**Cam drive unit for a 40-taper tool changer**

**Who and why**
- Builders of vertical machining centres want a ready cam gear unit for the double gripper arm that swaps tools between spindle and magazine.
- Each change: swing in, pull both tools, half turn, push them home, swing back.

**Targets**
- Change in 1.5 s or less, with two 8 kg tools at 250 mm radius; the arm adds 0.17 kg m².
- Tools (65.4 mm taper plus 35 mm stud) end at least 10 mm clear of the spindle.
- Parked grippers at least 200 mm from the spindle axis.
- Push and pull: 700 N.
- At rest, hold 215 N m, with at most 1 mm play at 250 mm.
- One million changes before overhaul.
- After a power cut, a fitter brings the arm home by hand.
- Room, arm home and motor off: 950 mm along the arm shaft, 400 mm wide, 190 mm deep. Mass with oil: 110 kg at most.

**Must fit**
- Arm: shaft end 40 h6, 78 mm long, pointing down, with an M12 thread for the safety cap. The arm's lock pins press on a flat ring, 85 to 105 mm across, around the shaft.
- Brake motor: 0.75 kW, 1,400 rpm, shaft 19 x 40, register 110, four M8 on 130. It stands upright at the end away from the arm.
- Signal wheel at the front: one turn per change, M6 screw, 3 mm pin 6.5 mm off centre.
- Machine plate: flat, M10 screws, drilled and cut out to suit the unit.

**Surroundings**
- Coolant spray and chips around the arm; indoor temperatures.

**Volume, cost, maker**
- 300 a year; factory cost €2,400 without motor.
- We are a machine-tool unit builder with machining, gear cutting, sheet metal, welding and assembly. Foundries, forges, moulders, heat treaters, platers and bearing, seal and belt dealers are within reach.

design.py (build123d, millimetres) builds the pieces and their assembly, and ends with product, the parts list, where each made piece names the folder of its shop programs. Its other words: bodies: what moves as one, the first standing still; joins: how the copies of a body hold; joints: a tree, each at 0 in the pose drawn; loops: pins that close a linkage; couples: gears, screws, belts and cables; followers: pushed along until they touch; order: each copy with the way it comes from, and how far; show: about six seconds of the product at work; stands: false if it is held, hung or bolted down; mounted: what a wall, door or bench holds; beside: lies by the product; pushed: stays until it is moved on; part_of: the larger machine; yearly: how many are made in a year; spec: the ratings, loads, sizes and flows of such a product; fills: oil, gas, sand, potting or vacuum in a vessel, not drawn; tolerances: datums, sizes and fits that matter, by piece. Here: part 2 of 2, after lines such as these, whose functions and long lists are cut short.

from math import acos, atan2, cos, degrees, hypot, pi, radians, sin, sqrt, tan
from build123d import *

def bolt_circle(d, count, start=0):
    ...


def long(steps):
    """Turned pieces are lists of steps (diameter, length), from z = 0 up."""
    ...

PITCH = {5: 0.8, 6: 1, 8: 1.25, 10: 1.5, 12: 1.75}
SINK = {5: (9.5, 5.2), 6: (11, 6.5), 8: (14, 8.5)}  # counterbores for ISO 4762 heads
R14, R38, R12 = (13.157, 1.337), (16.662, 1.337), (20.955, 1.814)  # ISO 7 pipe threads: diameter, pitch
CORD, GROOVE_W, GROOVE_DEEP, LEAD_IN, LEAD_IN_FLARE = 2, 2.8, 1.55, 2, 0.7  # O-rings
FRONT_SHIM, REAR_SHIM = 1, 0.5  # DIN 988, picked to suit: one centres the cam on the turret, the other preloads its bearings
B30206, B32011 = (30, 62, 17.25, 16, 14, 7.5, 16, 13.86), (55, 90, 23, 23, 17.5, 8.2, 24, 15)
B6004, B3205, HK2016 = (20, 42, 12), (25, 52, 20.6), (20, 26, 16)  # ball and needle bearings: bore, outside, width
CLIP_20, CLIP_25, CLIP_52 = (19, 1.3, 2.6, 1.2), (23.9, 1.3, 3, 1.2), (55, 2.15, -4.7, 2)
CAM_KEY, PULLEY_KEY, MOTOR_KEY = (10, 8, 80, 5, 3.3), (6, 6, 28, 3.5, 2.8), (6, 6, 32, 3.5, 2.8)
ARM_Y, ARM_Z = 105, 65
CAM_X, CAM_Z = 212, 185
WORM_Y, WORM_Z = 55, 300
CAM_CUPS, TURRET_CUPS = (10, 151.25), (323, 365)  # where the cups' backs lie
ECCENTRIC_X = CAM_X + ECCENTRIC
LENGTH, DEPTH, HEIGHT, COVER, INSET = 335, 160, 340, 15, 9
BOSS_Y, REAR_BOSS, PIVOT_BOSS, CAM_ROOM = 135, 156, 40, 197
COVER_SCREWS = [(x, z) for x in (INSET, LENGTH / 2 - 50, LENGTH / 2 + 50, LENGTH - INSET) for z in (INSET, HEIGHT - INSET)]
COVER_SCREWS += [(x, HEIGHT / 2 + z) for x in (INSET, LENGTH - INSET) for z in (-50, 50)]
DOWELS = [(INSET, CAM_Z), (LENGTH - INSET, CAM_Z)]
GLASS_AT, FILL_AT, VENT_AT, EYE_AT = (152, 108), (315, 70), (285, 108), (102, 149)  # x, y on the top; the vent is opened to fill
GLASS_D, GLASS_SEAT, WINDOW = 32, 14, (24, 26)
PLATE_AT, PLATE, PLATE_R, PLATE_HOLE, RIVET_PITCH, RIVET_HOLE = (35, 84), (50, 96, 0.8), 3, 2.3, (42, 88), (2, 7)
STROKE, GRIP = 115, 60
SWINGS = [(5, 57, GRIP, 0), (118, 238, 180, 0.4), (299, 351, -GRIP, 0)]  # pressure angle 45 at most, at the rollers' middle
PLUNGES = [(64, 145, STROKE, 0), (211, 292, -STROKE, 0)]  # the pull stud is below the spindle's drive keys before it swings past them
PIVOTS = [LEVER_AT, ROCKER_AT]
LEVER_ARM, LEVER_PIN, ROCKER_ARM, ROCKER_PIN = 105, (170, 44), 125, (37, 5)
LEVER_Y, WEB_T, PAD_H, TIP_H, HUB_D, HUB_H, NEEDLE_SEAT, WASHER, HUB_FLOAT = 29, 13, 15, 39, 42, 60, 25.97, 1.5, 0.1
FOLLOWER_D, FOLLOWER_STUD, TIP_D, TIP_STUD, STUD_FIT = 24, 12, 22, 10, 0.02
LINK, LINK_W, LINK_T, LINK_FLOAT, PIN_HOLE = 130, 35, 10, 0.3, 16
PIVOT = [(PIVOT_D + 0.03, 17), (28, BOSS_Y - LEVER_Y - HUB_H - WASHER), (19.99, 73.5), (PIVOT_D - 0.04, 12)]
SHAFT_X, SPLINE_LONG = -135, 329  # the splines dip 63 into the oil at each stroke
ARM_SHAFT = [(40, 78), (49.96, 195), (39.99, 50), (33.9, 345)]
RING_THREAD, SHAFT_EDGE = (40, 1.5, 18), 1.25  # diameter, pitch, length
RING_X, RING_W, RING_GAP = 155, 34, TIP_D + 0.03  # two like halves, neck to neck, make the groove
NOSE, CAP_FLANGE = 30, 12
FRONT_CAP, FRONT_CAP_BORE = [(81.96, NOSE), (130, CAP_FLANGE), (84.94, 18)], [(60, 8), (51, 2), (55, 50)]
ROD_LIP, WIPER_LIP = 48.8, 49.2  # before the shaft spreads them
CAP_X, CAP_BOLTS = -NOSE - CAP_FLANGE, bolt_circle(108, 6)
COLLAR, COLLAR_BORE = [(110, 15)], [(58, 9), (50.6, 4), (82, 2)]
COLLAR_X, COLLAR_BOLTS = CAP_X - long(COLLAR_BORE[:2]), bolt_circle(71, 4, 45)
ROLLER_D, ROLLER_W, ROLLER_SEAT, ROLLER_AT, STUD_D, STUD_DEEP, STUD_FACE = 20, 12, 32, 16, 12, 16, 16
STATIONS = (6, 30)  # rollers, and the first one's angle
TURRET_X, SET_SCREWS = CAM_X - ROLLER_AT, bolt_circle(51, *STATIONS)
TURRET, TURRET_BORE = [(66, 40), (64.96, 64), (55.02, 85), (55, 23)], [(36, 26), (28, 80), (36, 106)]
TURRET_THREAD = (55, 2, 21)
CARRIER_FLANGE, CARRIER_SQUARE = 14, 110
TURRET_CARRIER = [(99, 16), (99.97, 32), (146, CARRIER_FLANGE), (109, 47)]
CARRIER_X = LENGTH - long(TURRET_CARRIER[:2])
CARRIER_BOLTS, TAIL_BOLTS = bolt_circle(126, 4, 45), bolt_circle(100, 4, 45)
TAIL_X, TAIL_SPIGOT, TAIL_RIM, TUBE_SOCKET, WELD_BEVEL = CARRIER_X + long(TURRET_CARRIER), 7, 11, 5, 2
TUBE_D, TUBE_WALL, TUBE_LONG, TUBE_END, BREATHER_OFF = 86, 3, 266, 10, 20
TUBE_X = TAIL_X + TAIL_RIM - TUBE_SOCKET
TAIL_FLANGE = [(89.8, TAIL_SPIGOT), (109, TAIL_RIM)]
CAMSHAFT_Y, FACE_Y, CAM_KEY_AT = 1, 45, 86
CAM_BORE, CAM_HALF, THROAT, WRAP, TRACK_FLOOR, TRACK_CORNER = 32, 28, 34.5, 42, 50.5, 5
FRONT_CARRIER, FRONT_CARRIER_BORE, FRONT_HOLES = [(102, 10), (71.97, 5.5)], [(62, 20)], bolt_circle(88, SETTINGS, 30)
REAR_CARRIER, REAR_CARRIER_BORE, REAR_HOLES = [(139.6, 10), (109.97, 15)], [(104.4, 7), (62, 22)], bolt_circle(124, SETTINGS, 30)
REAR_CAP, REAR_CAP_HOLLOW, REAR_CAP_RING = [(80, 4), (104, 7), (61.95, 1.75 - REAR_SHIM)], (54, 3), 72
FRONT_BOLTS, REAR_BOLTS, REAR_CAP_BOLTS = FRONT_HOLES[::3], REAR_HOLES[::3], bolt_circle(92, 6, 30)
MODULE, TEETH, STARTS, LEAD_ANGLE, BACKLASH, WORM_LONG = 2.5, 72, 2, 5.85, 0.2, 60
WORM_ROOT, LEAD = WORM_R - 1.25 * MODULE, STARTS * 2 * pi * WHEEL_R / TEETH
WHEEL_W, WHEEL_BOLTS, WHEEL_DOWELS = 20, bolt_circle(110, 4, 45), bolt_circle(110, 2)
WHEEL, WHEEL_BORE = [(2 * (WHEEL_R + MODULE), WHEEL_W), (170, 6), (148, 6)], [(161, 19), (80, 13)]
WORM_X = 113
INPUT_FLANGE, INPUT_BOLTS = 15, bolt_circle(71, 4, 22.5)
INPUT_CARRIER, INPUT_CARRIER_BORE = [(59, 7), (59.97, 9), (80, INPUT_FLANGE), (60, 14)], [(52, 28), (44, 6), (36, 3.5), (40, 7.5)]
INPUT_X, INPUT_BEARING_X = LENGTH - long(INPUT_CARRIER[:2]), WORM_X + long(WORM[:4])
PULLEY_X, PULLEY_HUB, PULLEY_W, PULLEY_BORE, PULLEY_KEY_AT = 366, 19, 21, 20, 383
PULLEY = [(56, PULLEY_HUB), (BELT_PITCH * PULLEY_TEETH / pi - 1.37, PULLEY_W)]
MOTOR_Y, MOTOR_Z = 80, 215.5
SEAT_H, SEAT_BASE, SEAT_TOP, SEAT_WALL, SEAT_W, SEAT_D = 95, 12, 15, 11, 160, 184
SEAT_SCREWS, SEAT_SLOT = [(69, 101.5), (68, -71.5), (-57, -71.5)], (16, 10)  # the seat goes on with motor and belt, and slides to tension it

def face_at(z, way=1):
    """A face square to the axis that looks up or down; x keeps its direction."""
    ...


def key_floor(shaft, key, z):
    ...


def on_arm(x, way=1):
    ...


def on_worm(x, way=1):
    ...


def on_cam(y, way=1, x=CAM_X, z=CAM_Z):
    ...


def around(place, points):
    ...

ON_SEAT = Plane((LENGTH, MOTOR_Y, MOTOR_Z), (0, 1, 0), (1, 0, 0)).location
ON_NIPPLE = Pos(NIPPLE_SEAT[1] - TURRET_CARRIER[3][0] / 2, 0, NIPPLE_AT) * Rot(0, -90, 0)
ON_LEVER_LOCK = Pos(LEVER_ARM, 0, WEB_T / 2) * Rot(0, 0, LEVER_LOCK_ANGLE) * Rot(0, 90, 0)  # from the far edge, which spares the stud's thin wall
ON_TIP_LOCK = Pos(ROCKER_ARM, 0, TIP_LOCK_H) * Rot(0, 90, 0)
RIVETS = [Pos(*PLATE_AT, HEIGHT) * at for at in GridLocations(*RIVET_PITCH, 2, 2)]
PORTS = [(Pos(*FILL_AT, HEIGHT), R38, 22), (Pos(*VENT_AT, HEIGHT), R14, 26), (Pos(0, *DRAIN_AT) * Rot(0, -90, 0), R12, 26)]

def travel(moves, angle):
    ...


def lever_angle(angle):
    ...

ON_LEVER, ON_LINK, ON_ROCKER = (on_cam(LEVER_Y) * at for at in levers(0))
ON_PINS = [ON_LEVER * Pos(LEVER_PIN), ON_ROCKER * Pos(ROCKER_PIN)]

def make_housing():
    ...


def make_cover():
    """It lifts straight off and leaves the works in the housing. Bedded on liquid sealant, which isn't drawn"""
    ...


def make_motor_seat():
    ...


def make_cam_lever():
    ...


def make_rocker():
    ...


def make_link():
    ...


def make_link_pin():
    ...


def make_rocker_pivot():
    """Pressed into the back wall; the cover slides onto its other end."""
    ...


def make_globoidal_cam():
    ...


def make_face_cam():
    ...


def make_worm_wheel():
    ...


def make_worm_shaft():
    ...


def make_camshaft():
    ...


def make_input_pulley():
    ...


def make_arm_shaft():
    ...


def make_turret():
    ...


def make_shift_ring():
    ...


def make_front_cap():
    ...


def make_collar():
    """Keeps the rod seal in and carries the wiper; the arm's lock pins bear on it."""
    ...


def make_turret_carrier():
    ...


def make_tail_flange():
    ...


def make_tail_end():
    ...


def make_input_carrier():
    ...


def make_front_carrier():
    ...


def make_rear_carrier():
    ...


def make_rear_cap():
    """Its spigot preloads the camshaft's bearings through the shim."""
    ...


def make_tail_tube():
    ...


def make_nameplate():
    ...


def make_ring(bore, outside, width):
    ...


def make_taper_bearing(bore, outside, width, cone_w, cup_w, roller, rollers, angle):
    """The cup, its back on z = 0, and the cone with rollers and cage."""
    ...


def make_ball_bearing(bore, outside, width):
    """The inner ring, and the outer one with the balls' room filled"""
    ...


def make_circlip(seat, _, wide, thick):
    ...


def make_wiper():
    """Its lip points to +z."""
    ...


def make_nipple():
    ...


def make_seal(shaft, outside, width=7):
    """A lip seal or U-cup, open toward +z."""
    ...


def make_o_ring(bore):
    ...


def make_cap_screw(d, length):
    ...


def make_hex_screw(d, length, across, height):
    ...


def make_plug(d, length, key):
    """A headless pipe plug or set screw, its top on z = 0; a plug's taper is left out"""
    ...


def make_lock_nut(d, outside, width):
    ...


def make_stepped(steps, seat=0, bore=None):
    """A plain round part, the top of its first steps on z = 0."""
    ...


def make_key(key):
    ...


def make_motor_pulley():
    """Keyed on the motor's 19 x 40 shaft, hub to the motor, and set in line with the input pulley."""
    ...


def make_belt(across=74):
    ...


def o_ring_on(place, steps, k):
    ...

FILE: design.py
if __name__ == "__main__":
    m5x12, m5x16, m5x20, m5x25 = (make_cap_screw(5, n) for n in (12, 16, 20, 25))
    m6x16, m8x16, m8x20, m8x25 = (make_cap_screw(*size) for size in ((6, 16), (8, 16), (8, 20), (8, 25)))
    set_screw, dowel, rivet = make_plug(6, 6, 3), make_stepped([(8, 30)]), make_stepped([(2, 6), (3.6, 1.3)], 1)
    roller = make_stepped([(STUD_D + STUD_FIT, 13), (15, 1.5), (ROLLER_D, ROLLER_W)], 1)
    shift_ring, pivot, link_pin = make_shift_ring(), make_rocker_pivot(), make_link_pin()
    cam_cup, cam_cone = make_taper_bearing(*B30206)
    turret_cup, turret_cone = make_taper_bearing(*B32011)
    foot_inner, foot_outer = make_ball_bearing(*B6004)
    input_inner, input_outer = make_ball_bearing(*B3205)
    cam_seats = [on_cam(CAM_CUPS[0]), on_cam(CAM_CUPS[1], -1)]
    turret_seats = [on_arm(TURRET_CUPS[0], -1), on_arm(TURRET_CUPS[1])]
    web_y, washer_y, front_y = FACE_Y + WHEEL_BORE[0][1], LEVER_Y - HUB_FLOAT - WASHER, COVER + FRONT_CARRIER[0][1]
    assembly = Compound(children=[
        Location() * make_housing(),  # Housing-1
        Location() * make_cover(),  # Cover-1
        *[on_cam(SINK[8][1], -1, *at) * m8x20 for at in COVER_SCREWS],  # Cover screw
        *[on_cam(1, 1, *at) * dowel for at in DOWELS],  # Dowel
        Pos(*GLASS_AT, HEIGHT - GLASS_SEAT) * make_stepped([(GLASS_D + 0.1, 10)]),  # Sight glass-1
        PORTS[0][0] * make_plug(R38[0], 10, 8),  # Filler plug-1
        PORTS[1][0] * make_plug(R14[0], 10, 7),  # Vent plug-1
        PORTS[2][0] * make_plug(R12[0], 10, 10),  # Drain plug-1
        Pos(*PLATE_AT, HEIGHT) * make_nameplate(),  # Nameplate-1
        *[at * Pos(0, 0, PLATE[2]) * rivet for at in RIVETS],  # Drive rivet
        on_cam(CAMSHAFT_Y) * make_camshaft(),  # Camshaft-1
        on_cam(0) * key_floor(CAM_BORE, CAM_KEY, CAM_KEY_AT).location * make_key(CAM_KEY),  # Cam key-1
        on_cam(FACE_Y) * make_face_cam(),  # Face cam-1
        on_cam(ARM_Y) * make_globoidal_cam(),  # Globoidal cam-1
        on_cam(FACE_Y) * make_worm_wheel(),  # Worm wheel-1
        *[at * m8x16 for at in around(on_cam(web_y + SINK[8][1], -1), WHEEL_BOLTS)],  # Wheel screw
        *[at * dowel for at in around(on_cam(web_y + 1), WHEEL_DOWELS)],  # Dowel
        *[at * cam_cup for at in cam_seats],  # Cam bearing cup
        *[at * cam_cone for at in cam_seats],  # Cam bearing cone
        on_cam(front_y, -1, ECCENTRIC_X) * make_front_carrier(),  # Front carrier-1
        *[at * m5x12 for at in around(on_cam(front_y - SINK[5][1], 1, ECCENTRIC_X), FRONT_BOLTS)],  # Front carrier screw
        on_cam(CAM_CUPS[0], -1) * make_ring(50.1, 61.9, FRONT_SHIM),  # Front shim-1
        on_cam(DEPTH, -1, ECCENTRIC_X) * make_rear_carrier(),  # Rear carrier-1
        o_ring_on(on_cam(DEPTH, -1, ECCENTRIC_X), REAR_CARRIER, 1),  # Rear carrier O-ring-1
        *[at * m5x12 for at in around(on_cam(DEPTH - SINK[5][1], 1, ECCENTRIC_X), REAR_BOLTS)],  # Rear carrier screw
        on_cam(CAM_CUPS[1]) * make_ring(50.1, 61.9, REAR_SHIM),  # Cam shim-1
        on_cam(DEPTH + REAR_CAP[0][1], -1) * make_rear_cap(),  # Rear cap-1
        on_cam(DEPTH - REAR_CAP[1][1] + GROOVE_DEEP / 2) * make_o_ring(REAR_CAP_RING - CORD),  # Rear cap O-ring-1
        *[at * m5x12 for at in around(on_cam(DEPTH - SINK[5][1]), REAR_CAP_BOLTS)],  # Rear cap screw
        on_worm(WORM_X) * make_worm_shaft(),  # Worm shaft-1
        on_worm(WORM_X) * foot_inner,  # Worm bearing inner-1
        on_worm(WORM_X) * foot_outer,  # Worm bearing outer-1
        on_worm(INPUT_BEARING_X) * input_inner,  # Input bearing inner-1
        on_worm(INPUT_BEARING_X) * input_outer,  # Input bearing outer-1
        on_worm(INPUT_BEARING_X, -1) * make_circlip(*CLIP_52),  # Input circlip-1
        on_worm(INPUT_BEARING_X + B3205[2]) * make_circlip(*CLIP_25),  # Worm circlip-1
        on_worm(INPUT_X) * make_input_carrier(),  # Input carrier-1
        o_ring_on(on_worm(INPUT_X), INPUT_CARRIER, 1),  # Input O-ring-1
        on_worm(INPUT_X + long(INPUT_CARRIER) - 0.5, -1) * make_seal(25, 40),  # Input seal-1
        *[at * m5x25 for at in around(on_worm(LENGTH + INPUT_FLANGE), INPUT_BOLTS)],  # Input screw
        on_worm(0) * key_floor(PULLEY_BORE, PULLEY_KEY, PULLEY_KEY_AT).location * make_key(PULLEY_KEY),  # Pulley key-1
        on_worm(PULLEY_X) * make_input_pulley(),  # Input pulley-1
        on_worm(PULLEY_X + long(PULLEY)) * make_ring(8.4, 23, 4),  # Pulley washer-1
        on_worm(PULLEY_X + long(PULLEY) + 4) * make_hex_screw(8, 16, 13, 5.3),  # Pulley screw-1
        on_cam(0.5) * make_seal(20, 35),  # Camshaft seal-1
        *[on_cam(BOSS_Y + PIVOT[0][1], -1, *at) * pivot for at in PIVOTS],  # Rocker pivot
        *[on_cam(y, 1, *at) * make_ring(20.2, 36, WASHER) for y in (LEVER_Y + HUB_H, washer_y) for at in PIVOTS],  # Thrust washer
        *[on_cam(washer_y, -1, *at) * make_circlip(*CLIP_20) for at in PIVOTS],  # Pivot circlip
        ON_LEVER * make_cam_lever(),  # Cam lever-1
        ON_ROCKER * make_rocker(),  # Rocker-1
        *[on * Pos(0, 0, z) * make_ring(*HK2016) for on in (ON_LEVER, ON_ROCKER) for z in (0.5, HUB_H - HK2016[2] - 0.5)],  # Needle bearing
        ON_LEVER * Pos(LEVER_ARM, 0, PAD_H) * make_stepped([(FOLLOWER_STUD + STUD_FIT, 14), (18, 1), (FOLLOWER_D, ROLLER_W)], 1),  # Cam roller-1
        ON_ROCKER * Pos(ROCKER_ARM, 0, TIP_H) * make_stepped([(TIP_STUD + STUD_FIT, 16), (16, 1), (TIP_D, ROLLER_W)], 1),  # Tip roller-1
        ON_LINK * Pos(0, 0, -LINK_T - LINK_FLOAT) * make_link(),  # Link-1
        *[at * Pos(0, 0, -LINK_T - LINK_FLOAT) * make_ring(*HK2016[:2], LINK_T) for at in ON_PINS],  # Link bearing
        *[at * face_at(WEB_T, -1).location * link_pin for at in ON_PINS],  # Link pin
        on_arm(TURRET_X) * make_turret(),  # Turret-1
        *[on_arm(CAM_X) * at * Rot(0, 90, 0) * roller for at in PolarLocations(ROLLER_SEAT, *STATIONS)],  # Turret roller
        *[at * set_screw for at in around(on_arm(CAM_X - STUD_D / 2 - 6, -1), SET_SCREWS)],  # Set screw
        ON_LEVER * ON_LEVER_LOCK * Pos(0, 0, FOLLOWER_STUD / 2 + 6) * set_screw,  # Set screw-7
        ON_ROCKER * ON_TIP_LOCK * Pos(0, 0, TIP_STUD / 2 + 6) * set_screw,  # Set screw-8
        *[at * turret_cup for at in turret_seats],  # Turret bearing cup
        *[at * turret_cone for at in turret_seats],  # Turret bearing cone
        on_arm(TURRET_CUPS[1] + B32011[2]) * make_lock_nut(55, 75, 16),  # Turret nut-1
        on_arm(CARRIER_X) * make_turret_carrier(),  # Turret carrier-1
        o_ring_on(on_arm(CARRIER_X), TURRET_CARRIER, 1),  # Turret O-ring-1
        on_arm(CARRIER_X) * make_seal(65, 90, 10),  # Turret seal-1
        on_arm(CARRIER_X) * ON_NIPPLE * make_nipple(),  # Grease nipple-1
        *[at * m8x25 for at in around(on_arm(LENGTH + CARRIER_FLANGE), CARRIER_BOLTS)],  # Turret carrier screw
        on_arm(SHAFT_X) * make_arm_shaft(),  # Arm shaft-1
        *[on_arm(RING_X, way) * shift_ring for way in (-1, 1)],  # Shift ring
        on_arm(RING_X + RING_W / 2) * make_lock_nut(40, 58, 14),  # Ring nut-1
        on_arm(CAP_X) * make_front_cap(),  # Front cap-1
        o_ring_on(on_arm(CAP_X), FRONT_CAP, 2),  # Front cap O-ring-1
        on_arm(CAP_X + long(FRONT_CAP_BORE[:2])) * make_stepped([(55, 40)], bore=[(50, 40)]),  # Bush-1
        on_arm(CAP_X) * make_seal(ROD_LIP, 60),  # Rod seal-1
        *[at * m6x16 for at in around(on_arm(SINK[6][1] - CAP_FLANGE, -1), CAP_BOLTS)],  # Front cap screw
        on_arm(COLLAR_X) * make_collar(),  # Collar-1
        on_arm(COLLAR_X + COLLAR_BORE[0][1], -1) * make_wiper(),  # Wiper-1
        *[at * m5x16 for at in around(on_arm(COLLAR_X + SINK[5][1], -1), COLLAR_BOLTS)],  # Collar screw
        on_arm(TAIL_X - TAIL_SPIGOT) * make_tail_flange(),  # Tail flange-1
        o_ring_on(on_arm(TAIL_X - TAIL_SPIGOT), TAIL_FLANGE, 0),  # Tail O-ring-1
        on_arm(TUBE_X) * make_tail_tube(),  # Tail tube-1
        on_arm(TUBE_X + TUBE_LONG - TUBE_SOCKET) * make_tail_end(),  # Tail end-1
        on_arm(TUBE_X + TUBE_LONG + TUBE_END) * Pos(-BREATHER_OFF, 0) * make_stepped([(R38[0], 10), (26, 20)], 1),  # Breather-1
        *[at * m5x20 for at in around(on_arm(TAIL_X + TAIL_RIM), TAIL_BOLTS)],  # Tail screw
        ON_SEAT * make_motor_seat(),  # Motor seat-1
        *[ON_SEAT * Pos(*at, SEAT_BASE) * make_ring(8.4, 16, 1.6) for at in SEAT_SCREWS],  # Seat washer
        *[ON_SEAT * Pos(*at, SEAT_BASE + 1.6) * m8x25 for at in SEAT_SCREWS],  # Seat screw
        Pos(350, 252, 0) * Rot(0, 0, -90) * make_motor_pulley(),  # Motor pulley-1
        Pos(172, 211, 0) * make_belt(),  # Belt-1
    ])


def made(material, finish, *names):
    return {name: {"folder": name.lower().replace(" ", "_"), "material": material, "finish": finish} for name in names}


def bought(what, material="bearing steel 100Cr6", finish="ground steel", **more):
    return {"bought": what, "material": material, "finish": finish, **more}


def thread(male, size, start, end):
    return [{"male": male, "d": size[0], "pitch": size[1], "from": [0, 0, start], "to": [0, 0, end]}]


def copies(name, last, first=1):
    return [f"{name}-{k}" for k in range(first, last + 1)]


def put(what, way, distance, **more):
    return {"put": [what] if isinstance(what, str) else what, "from": way, "travel": distance, **more}


RIGHT, LEFT, BACK, FRONT, TOP = [1, 0, 0], [-1, 0, 0], [0, 1, 0], [0, -1, 0], [0, 0, 1]
ROLLERS = copies("Turret roller", 6)
ARM_AXIS, WORM_AXIS = [CAM_X, ARM_Y, ARM_Z], [CAM_X, WORM_Y, WORM_Z]

product = {
    "name": "Tool changer cam box, taper 40, stroke 115",
    "yearly": 300,
    "pieces": {
        **made("cast iron GJL-300", "#6e6c5e cast iron", "Housing"),
        **made("cast iron GJL-300", "#33291f blackened steel", "Cover"),
        **made("cast iron", "#4d302c blackened steel", "Front cap", "Turret carrier", "Front carrier", "Rear carrier"),
        **made("cast iron", "#a4a8a3 paint", "Motor seat"),
        **made("ductile iron GJS-600", "cast iron", "Cam lever", "Rocker"),
        **made("structural steel S355", "steel", "Link"),
        **made("nitriding steel 31CrMoV9", "polished steel", "Globoidal cam", "Face cam", "Worm shaft"),
        **made("alloy steel 42CrMo4", "ground steel", "Arm shaft", "Turret"),
        **made("case-hardening steel 16MnCr5", "ground steel", "Shift ring", "Rocker pivot", "Link pin"),
        **made("steel C45", "ground steel", "Camshaft"),
        **made("steel C45", "blackened steel", "Collar", "Rear cap", "Input carrier", "Input pulley"),
        **made("mild steel S235", "#a4a8a3 paint", "Tail flange", "Tail tube", "Tail end"),
        **made("bronze CuSn12", "bronze", "Worm wheel"),
        **made("aluminium 5052-H32", "aluminium", "Nameplate"),
        **{f"{name} bearing {ring}": bought(f"taper roller bearing {number}, {size[0]} x {size[1]} x {size[2]}") for ring in ("cup", "cone")
           for name, number, size in (("Cam", 30206, B30206), ("Turret", 32011, B32011))},
        **{f"Worm bearing {ring}": {"bought": "BEARING 6004"} for ring in ("inner", "outer")},
        **{f"Input bearing {ring}": bought("double row angular contact ball bearing 3205-2RS, 25 x 52 x 20.6, sealed, greased for life")
           for ring in ("inner", "outer")},
        "Needle bearing": bought("drawn cup needle bearing HK2016, 20 x 26 x 16"),
        "Link bearing": bought("drawn cup needle bearing HK2010, 20 x 26 x 10"),
        **{f"{name} roller": bought(f"full complement needle cam follower {d} x {ROLLER_W}, plain stud {stud} p6")
           for name, d, stud in (("Turret", ROLLER_D, STUD_D), ("Cam", FOLLOWER_D, FOLLOWER_STUD), ("Tip", TIP_D, TIP_STUD))},
        **{f"{name} circlip": bought(f"{kind} x {clip[3]}, groove {clip[0]} x {clip[1]}", "spring steel", "blackened steel", flexible=True)
           for name, kind, clip in (("Pivot", "shaft circlip DIN 471 20", CLIP_20), ("Worm", "shaft circlip DIN 471 25", CLIP_25),
                                    ("Input", "bore circlip DIN 472 52", CLIP_52))},
        "Motor pulley": bought("flanged timing pulley 30-8M-15, bore 19 keyed, with set screw", "steel C45", "blackened steel"),
        "Belt": bought("timing belt 400-8M-15, endless, 50 teeth", "rubber CR", "black rubber"),
        "Seat washer": {"bought": "ISO7089 M8", "finish": "blackened steel"},
        "Thrust washer": bought("plain bearing thrust washer 20 x 36 x 1.5", "phosphor bronze", "bronze"),
        "Bush": bought("wrapped composite bush 50 x 55 x 40", "mild steel strip with sintered bronze and PTFE lining", "bronze"),
        "Rod seal": bought("hydraulic rod seal 50 x 60 x 7, polyurethane u-cup, 400 bar", "rubber PU", "blue"),
        "Wiper": bought("press-in rod wiper 50 x 58 x 5/8, metal case, polyurethane lip", "rubber PU", "black rubber"),
        "Turret seal": bought("rotary shaft seal 65 x 90 x 10, type A, nbr", "rubber NBR", "black rubber"),
        "Grease nipple": bought("grease nipple M6, DIN 71412 A, straight", "free-cutting steel 11SMnPb30", "zinc steel", threads=thread(True, (6, 1), 0, -5.5)),
        "Input seal": bought("rotary shaft seal 25 x 40 x 7, type A, nbr", "rubber NBR", "black rubber"),
        "Camshaft seal": bought("rotary shaft seal 20 x 35 x 7, type A, nbr", "rubber NBR", "black rubber"),
        "Turret nut": bought("precision lock nut M55 x 2, 75 x 16, radial screws", "alloy steel 42CrMo4", "blackened steel", threads=thread(False, TURRET_THREAD, 0, 16)),
        "Ring nut": bought("precision lock nut M40 x 1.5, 58 x 14, radial screws", "alloy steel 42CrMo4", "blackened steel", threads=thread(False, RING_THREAD, 0, 14)),
        "Cam key": bought("parallel key DIN6885 A 10 x 8 x 80, steel C45", "steel C45"),
        "Pulley key": bought("parallel key DIN6885 A 6 x 6 x 28, steel C45", "steel C45"),
        "Pulley washer": bought("heavy washer DIN 6340 8.4 x 23 x 4, tempered", "steel C45", "zinc steel"),
        "Pulley screw": bought("hexagon head screw ISO 4017 M8 x 16, class 8.8", "steel C45", "blackened steel",
                               threads=thread(True, (8, PITCH[8]), 0, -16)),  # a spanner on it brings the arm home by hand
        "Cam shim": bought(f"shim ring 50 x 62 x {REAR_SHIM}, steel, DIN 988", "steel DC01", "steel"),
        "Front shim": bought(f"shim ring 50 x 62 x {FRONT_SHIM}, steel, DIN 988", "steel DC01", "steel"),
        "Sight glass": bought("press-in oil sight glass 32 x 10 in a rubber jacket", "acrylic", "#9a9c96 plastic"),  # drawn as one with its jacket
        "Breather": bought("breather plug G3/8, head 26 x 20", "PA6", "#a8402c plastic", threads=thread(True, R38, 0, -10)),
        "Filler plug": bought("taper screw plug DIN906 R3/8, steel, hexagon socket 8", "mild steel S235", "zinc steel", threads=thread(True, R38, 0, -10)),
        "Vent plug": bought("taper screw plug DIN906 R1/4, steel, hexagon socket 7", "mild steel S235", "blackened steel", threads=thread(True, R14, 0, -10)),
        "Drain plug": bought("taper screw plug DIN906 R1/2, steel, hexagon socket 10", "mild steel S235", "blackened steel", threads=thread(True, R12, 0, -10)),
        "Drive rivet": bought("round head grooved pin ISO 8746 2 x 6", "mild steel S235", "zinc steel"),
        "Dowel": {"bought": "ISO2338 8x30"},
        "Set screw": {"bought": "ISO4026 M6x6"},
        **{f"{name} screw": {"bought": f"ISO4762 {size}", "finish": "blackened steel"} for name, size in {
            "Cover": "M8x20", "Wheel": "M8x16", "Front carrier": "M5x12", "Rear carrier": "M5x12", "Rear cap": "M5x12", "Input": "M5x25",
            "Turret carrier": "M8x25", "Front cap": "M6x16", "Collar": "M5x16", "Tail": "M5x20", "Seat": "M8x25"}.items()},
        **{f"{name} O-ring": {"bought": f"ORING {bore}x{CORD}"} for name, bore in {
            "Rear carrier": 107, "Rear cap": 70, "Input": 57, "Turret": 97, "Front cap": 82, "Tail": 87}.items()},
    },
    "bodies": {
        "frame": ["Housing-1"],
        "worm": ["Worm shaft-1", "Worm bearing inner-1", "Input bearing inner-1", "Worm circlip-1", "Pulley key-1", "Input pulley-1",
                 "Pulley washer-1", "Pulley screw-1"],
        "camshaft": ["Camshaft-1", "Cam key-1", "Face cam-1", "Globoidal cam-1", "Worm wheel-1", "Dowel-3", "Dowel-4",
                     *copies("Wheel screw", 4), *copies("Cam bearing cone", 2)],
        "cam lever": ["Cam lever-1", *copies("Needle bearing", 2), "Cam roller-1", "Set screw-7", "Link pin-1"],
        "link": ["Link-1", *copies("Link bearing", 2)],
        "rocker": ["Rocker-1", *copies("Needle bearing", 4, 3), "Tip roller-1", "Set screw-8", "Link pin-2"],
        "turret": ["Turret-1", "Turret nut-1", *ROLLERS, *copies("Set screw", 6), *copies("Turret bearing cone", 2)],
        "arm shaft": ["Arm shaft-1", *copies("Shift ring", 2), "Ring nut-1"],
    },
    "joins": [
        ["Tail tube-1", "Tail flange-1", "weld"], ["Tail end-1", "Tail tube-1", "weld"],  # TIG, oil tight
        *[[screw, into, "glue"] for into, screws in {  # threadlocker
            "Turret-1": copies("Set screw", 6), "Globoidal cam-1": copies("Wheel screw", 4),
            "Cam lever-1": ["Set screw-7"], "Rocker-1": ["Set screw-8"], "Worm shaft-1": ["Pulley screw-1"]}.items() for screw in screws],
        *[[inner, outer, "press"] for outer, inners in {
            "Housing-1": ["Dowel-1", "Dowel-2", "Sight glass-1", *copies("Rocker pivot", 2), *copies("Drive rivet", 4)],
            "Cover-1": ["Camshaft seal-1"],
            "Globoidal cam-1": ["Dowel-3", "Dowel-4"],
            "Camshaft-1": copies("Cam bearing cone", 2),
            "Worm shaft-1": ["Worm bearing inner-1", "Input bearing inner-1"],
            "Input carrier-1": ["Input seal-1"],
            "Turret-1": copies("Turret bearing cone", 2) + ROLLERS,
            "Turret carrier-1": [*copies("Turret bearing cup", 2), "Turret seal-1"],
            "Front cap-1": ["Bush-1"],
            "Collar-1": ["Wiper-1"],
            "Cam lever-1": [*copies("Needle bearing", 2), "Cam roller-1", "Link pin-1"],
            "Link-1": copies("Link bearing", 2),
            "Rocker-1": [*copies("Needle bearing", 4, 3), "Tip roller-1", "Link pin-2"]}.items() for inner in inners],
    ],
    "joints": [
        {"name": "input", "type": "hinge", "on": "frame", "moves": "worm", "at": WORM_AXIS, "axis": RIGHT},
        {"name": "cam", "type": "hinge", "on": "frame", "moves": "camshaft", "at": [CAM_X, ARM_Y, CAM_Z], "axis": BACK},
        {"name": "follow", "type": "hinge", "on": "frame", "moves": "cam lever", "at": list(ON_LEVER.position), "axis": BACK,
         "range": [0, round(lever_angle(180), 2)]},
        {"name": "link", "type": "hinge", "on": "cam lever", "moves": "link", "at": list(ON_PINS[0].position), "axis": BACK},
        {"name": "rock", "type": "hinge", "on": "frame", "moves": "rocker", "at": list(ON_ROCKER.position), "axis": BACK},
        {"name": "swing", "type": "hinge", "on": "frame", "moves": "turret", "at": ARM_AXIS, "axis": RIGHT},
        {"name": "plunge", "type": "slide", "on": "turret", "moves": "arm shaft", "at": ARM_AXIS, "axis": LEFT, "range": [0, STROKE]},  # no stops: the cam sets both ends
    ],
    "loops": [{"between": ["link", "rocker"], "at": list(ON_PINS[1].position), "axis": BACK}],
    "couples": [{"follows": "cam", "drive": "input", "ratio": -STARTS / TEETH, "between": ["Worm wheel-1", "Worm shaft-1"], "starts": STARTS}],
    "followers": [
        {"joint": "follow", "between": ["Cam roller-1", "Face cam-1"], "pushed": True},
        {"joint": "swing", "between": ["Turret roller-1", "Globoidal cam-1"], "pushed": True},  # all six rollers take turns
        {"joint": "plunge", "between": ["Shift ring-2", "Tip roller-1"], "pushed": True},  # the other half takes the outward push
    ],
    "order": [
        {"put": ["Housing-1"]},
        put(["Sight glass-1", "Filler plug-1", "Vent plug-1", "Nameplate-1"], TOP, 20),
        put(copies("Drive rivet", 4), TOP, 10),
        put("Drain plug-1", LEFT, 15),
        put(copies("Rocker pivot", 2), FRONT, 145),
        {"group": "turret", "steps": [  # its bearings stand above the oil, in grease that the seal keeps in
            {"put": ["Turret-1"]},
            *[put(name, [0, -y, z], 20) for name, (z, y) in zip(ROLLERS, bolt_circle(2, *STATIONS))],
            put(copies("Set screw", 6), LEFT, 15),
            put("Turret seal-1", RIGHT, 125),
            put("Turret bearing cone-1", RIGHT, 115),
            {"group": "turret carrier", "steps": [
                {"put": ["Turret carrier-1"]}, put("Turret bearing cup-1", LEFT, 25), put("Turret bearing cup-2", RIGHT, 35),
                put("Turret O-ring-1", LEFT, 40), put("Grease nipple-1", [0, 0, -1], 15)]},
            put("@turret carrier", RIGHT, 125),
            put("Turret bearing cone-2", RIGHT, 50),
            put("Turret nut-1", RIGHT, 25)]},
        put("@turret", RIGHT, 145),
        put(copies("Turret carrier screw", 4), RIGHT, 90),
        {"group": "arm shaft", "steps": [
            {"put": ["Arm shaft-1"]}, put("Shift ring-1", RIGHT, 405), put("Shift ring-2", RIGHT, 390), put("Ring nut-1", RIGHT, 370)]},
        put("@arm shaft", LEFT, 545),
        {"group": "front cap", "steps": [{"put": ["Front cap-1"]}, put("Bush-1", RIGHT, 45), put("Front cap O-ring-1", RIGHT, 15)]},
        put("@front cap", LEFT, 160),
        put(copies("Front cap screw", 6), LEFT, 60),
        put("Rod seal-1", LEFT, 100),  # all shaft seals go on over a sleeve
        {"group": "collar", "steps": [{"put": ["Collar-1"]}, put("Wiper-1", LEFT, 15)]},
        put("@collar", LEFT, 100),
        put(copies("Collar screw", 4), LEFT, 25),
        {"group": "works", "steps": [  # lowered onto the turret's rollers in the open housing
            {"put": ["Camshaft-1"]},
            put("Cam key-1", RIGHT, 25),
            put("Face cam-1", BACK, 110),
            {"group": "wheel", "steps": [
                {"put": ["Globoidal cam-1"]}, put(["Dowel-3", "Dowel-4"], FRONT, 25), put("Worm wheel-1", FRONT, 20),
                put(copies("Wheel screw", 4), FRONT, 50)]},
            put("@wheel", BACK, 110),
            put("Cam bearing cone-2", BACK, 20)]},
        {"put": ["@works"], "path": [[0, 0, 21], [0, -140, 0]]},
        {"group": "rear carrier", "steps": [{"put": ["Rear carrier-1"]}, put("Rear carrier O-ring-1", FRONT, 15)]},
        put("@rear carrier", BACK, 30),
        put(copies("Rear carrier screw", 6), BACK, 25),
        put("Cam bearing cup-2", BACK, 25),
        put("Cam shim-1", BACK, 15),
        {"group": "rear cap", "steps": [{"put": ["Rear cap-1"]}, put("Rear cap O-ring-1", FRONT, 10)]},
        put("@rear cap", BACK, 15),
        put(copies("Rear cap screw", 6), BACK, 25),
        put(copies("Thrust washer", 2), FRONT, 95),
        {"group": "lift", "steps": [
            {"put": ["Link-1"]},
            put(copies("Link bearing", 2), FRONT, 15),
            put(copies("Link pin", 2), FRONT, 30),
            {"group": "cam lever", "steps": [
                {"put": ["Cam lever-1"]}, put("Needle bearing-1", FRONT, 20), put(["Needle bearing-2", "Cam roller-1"], BACK, 20),
                put("Set screw-7", list((ON_LEVER * ON_LEVER_LOCK).z_axis.direction), 45)]},
            put("@cam lever", BACK, 20),
            {"group": "rocker", "steps": [
                {"put": ["Rocker-1"]}, put("Needle bearing-3", FRONT, 20), put(["Needle bearing-4", "Tip roller-1"], BACK, 20),
                put("Set screw-8", list((ON_ROCKER * ON_TIP_LOCK).z_axis.direction), 15)]},
            put("@rocker", BACK, 20)]},
        put("@lift", FRONT, 95),
        put(copies("Thrust washer", 4, 3), FRONT, 30),
        put(copies("Pivot circlip", 2), FRONT, 30),
        put(["Cam bearing cone-1", "Dowel-1", "Dowel-2"], FRONT, 35),  # the cone goes on warm
        {"group": "cover", "steps": [
            {"put": ["Cover-1"]}, put("Front carrier-1", BACK, 15), put(copies("Front carrier screw", 6), BACK, 25),
            put("Front shim-1", BACK, 20), put("Cam bearing cup-1", BACK, 20)]},
        put("@cover", FRONT, 30),  # straight down the dowels, onto the sealant
        put(copies("Cover screw", 12), FRONT, 35),
        put("Camshaft seal-1", FRONT, 15),
        {"group": "worm", "steps": [
            {"put": ["Input carrier-1"]},
            put(["Input bearing inner-1", "Input bearing outer-1"], LEFT, 35),
            put("Input circlip-1", LEFT, 15),
            put("Input O-ring-1", LEFT, 20),
            put("Worm shaft-1", LEFT, 95),
            put("Worm circlip-1", RIGHT, 65),
            put("Input seal-1", RIGHT, 55),  # the room behind it is packed with grease
            put(["Worm bearing inner-1", "Worm bearing outer-1"], LEFT, 20)]},
        put("@worm", RIGHT, 230, lead=LEAD, at=WORM_AXIS),
        put(copies("Input screw", 4), RIGHT, 45),
        put("Pulley key-1", TOP, 15),
        put("Input pulley-1", RIGHT, 45),
        put("Pulley washer-1", RIGHT, 10),
        put("Pulley screw-1", RIGHT, 20),
        {"group": "tail", "steps": [{"put": ["Tail flange-1"]}, put("Tail tube-1", RIGHT, 10), put("Tail end-1", RIGHT, 10),
                                    put("Breather-1", RIGHT, 15), put("Tail O-ring-1", LEFT, 10)]},
        put("@tail", RIGHT, 155),
        put(copies("Tail screw", 4), RIGHT, 25),
        put("Motor seat-1", RIGHT, 380),
        *[{"put": [f"Seat {part}-{k}"], "path": [[28, 0, 0], [0, 40 * side, 0]]} for k, side in ((1, 1), (2, 1), (3, -1)) for part in ("washer", "screw")],
        put(["Motor pulley-1", "Belt-1"], BACK, 50),
    ],
    "show": [{"move": {"input": -angle * TEETH / STARTS, "swing": travel(SWINGS, angle), "follow": lever_angle(angle), "plunge": travel(PLUNGES, angle)},
              "seconds": 1 / 12, "steady": True} for angle in range(5, 361, 5)],
    "tolerances": {"together": [["Housing", "Cover"], ["Globoidal cam", "Worm wheel"]]},  # each pair is screwed up, its dowel holes are finished through both, and it stays a pair
    "stands": False,
    "mounted": ["Housing-1"],
    "beside": ["Motor pulley-1", "Belt-1"],  # supplied loose, for the machine's motor
    "part_of": "machining centre",
    "fills": [{"in": "Housing-1", "of": "mineral oil", "litres": 4.3}],  # to the middle of the glass, arm down; the cams lift it to worm and bearings
    "spec": {
        "size": [833, None, 342], "grams": 90000,
        "work": [{"drive": "input", "by": "motor", "out": "plunge", "travel": STROKE, "newtons": 700, "rated": 4400}],  # 0.75 kW at 1600 rpm; 36 turns a cycle
        "loads": [{"on": "Arm shaft-1", "newtons": 700, "way": RIGHT, "at": [SHAFT_X, ARM_Y, ARM_Z]}, {"joint": "swing", "newton_metres": 215}],
        "mates": [["Motor seat-1", "IEC 71 B5 bell", [LENGTH + SEAT_H, MOTOR_Y, MOTOR_Z], RIGHT], ["Motor pulley-1", "keyed hub 19"],
                  ["Worm shaft-1", "keyed shaft 20", [PULLEY_X, WORM_Y, WORM_Z], RIGHT], ["Arm shaft-1", "locking shaft 40"],
                  ["Tail end-1", "G3/8 port"], ["Housing-1", "M10"]],
    },
}
product["pieces"]["Arm shaft"]["threads"] = thread(True, RING_THREAD, long(ARM_SHAFT[:3]) - RING_THREAD[2], long(ARM_SHAFT[:3]))
product["pieces"]["Turret"]["threads"] = thread(True, TURRET_THREAD, long(TURRET) - TURRET_THREAD[2], long(TURRET))
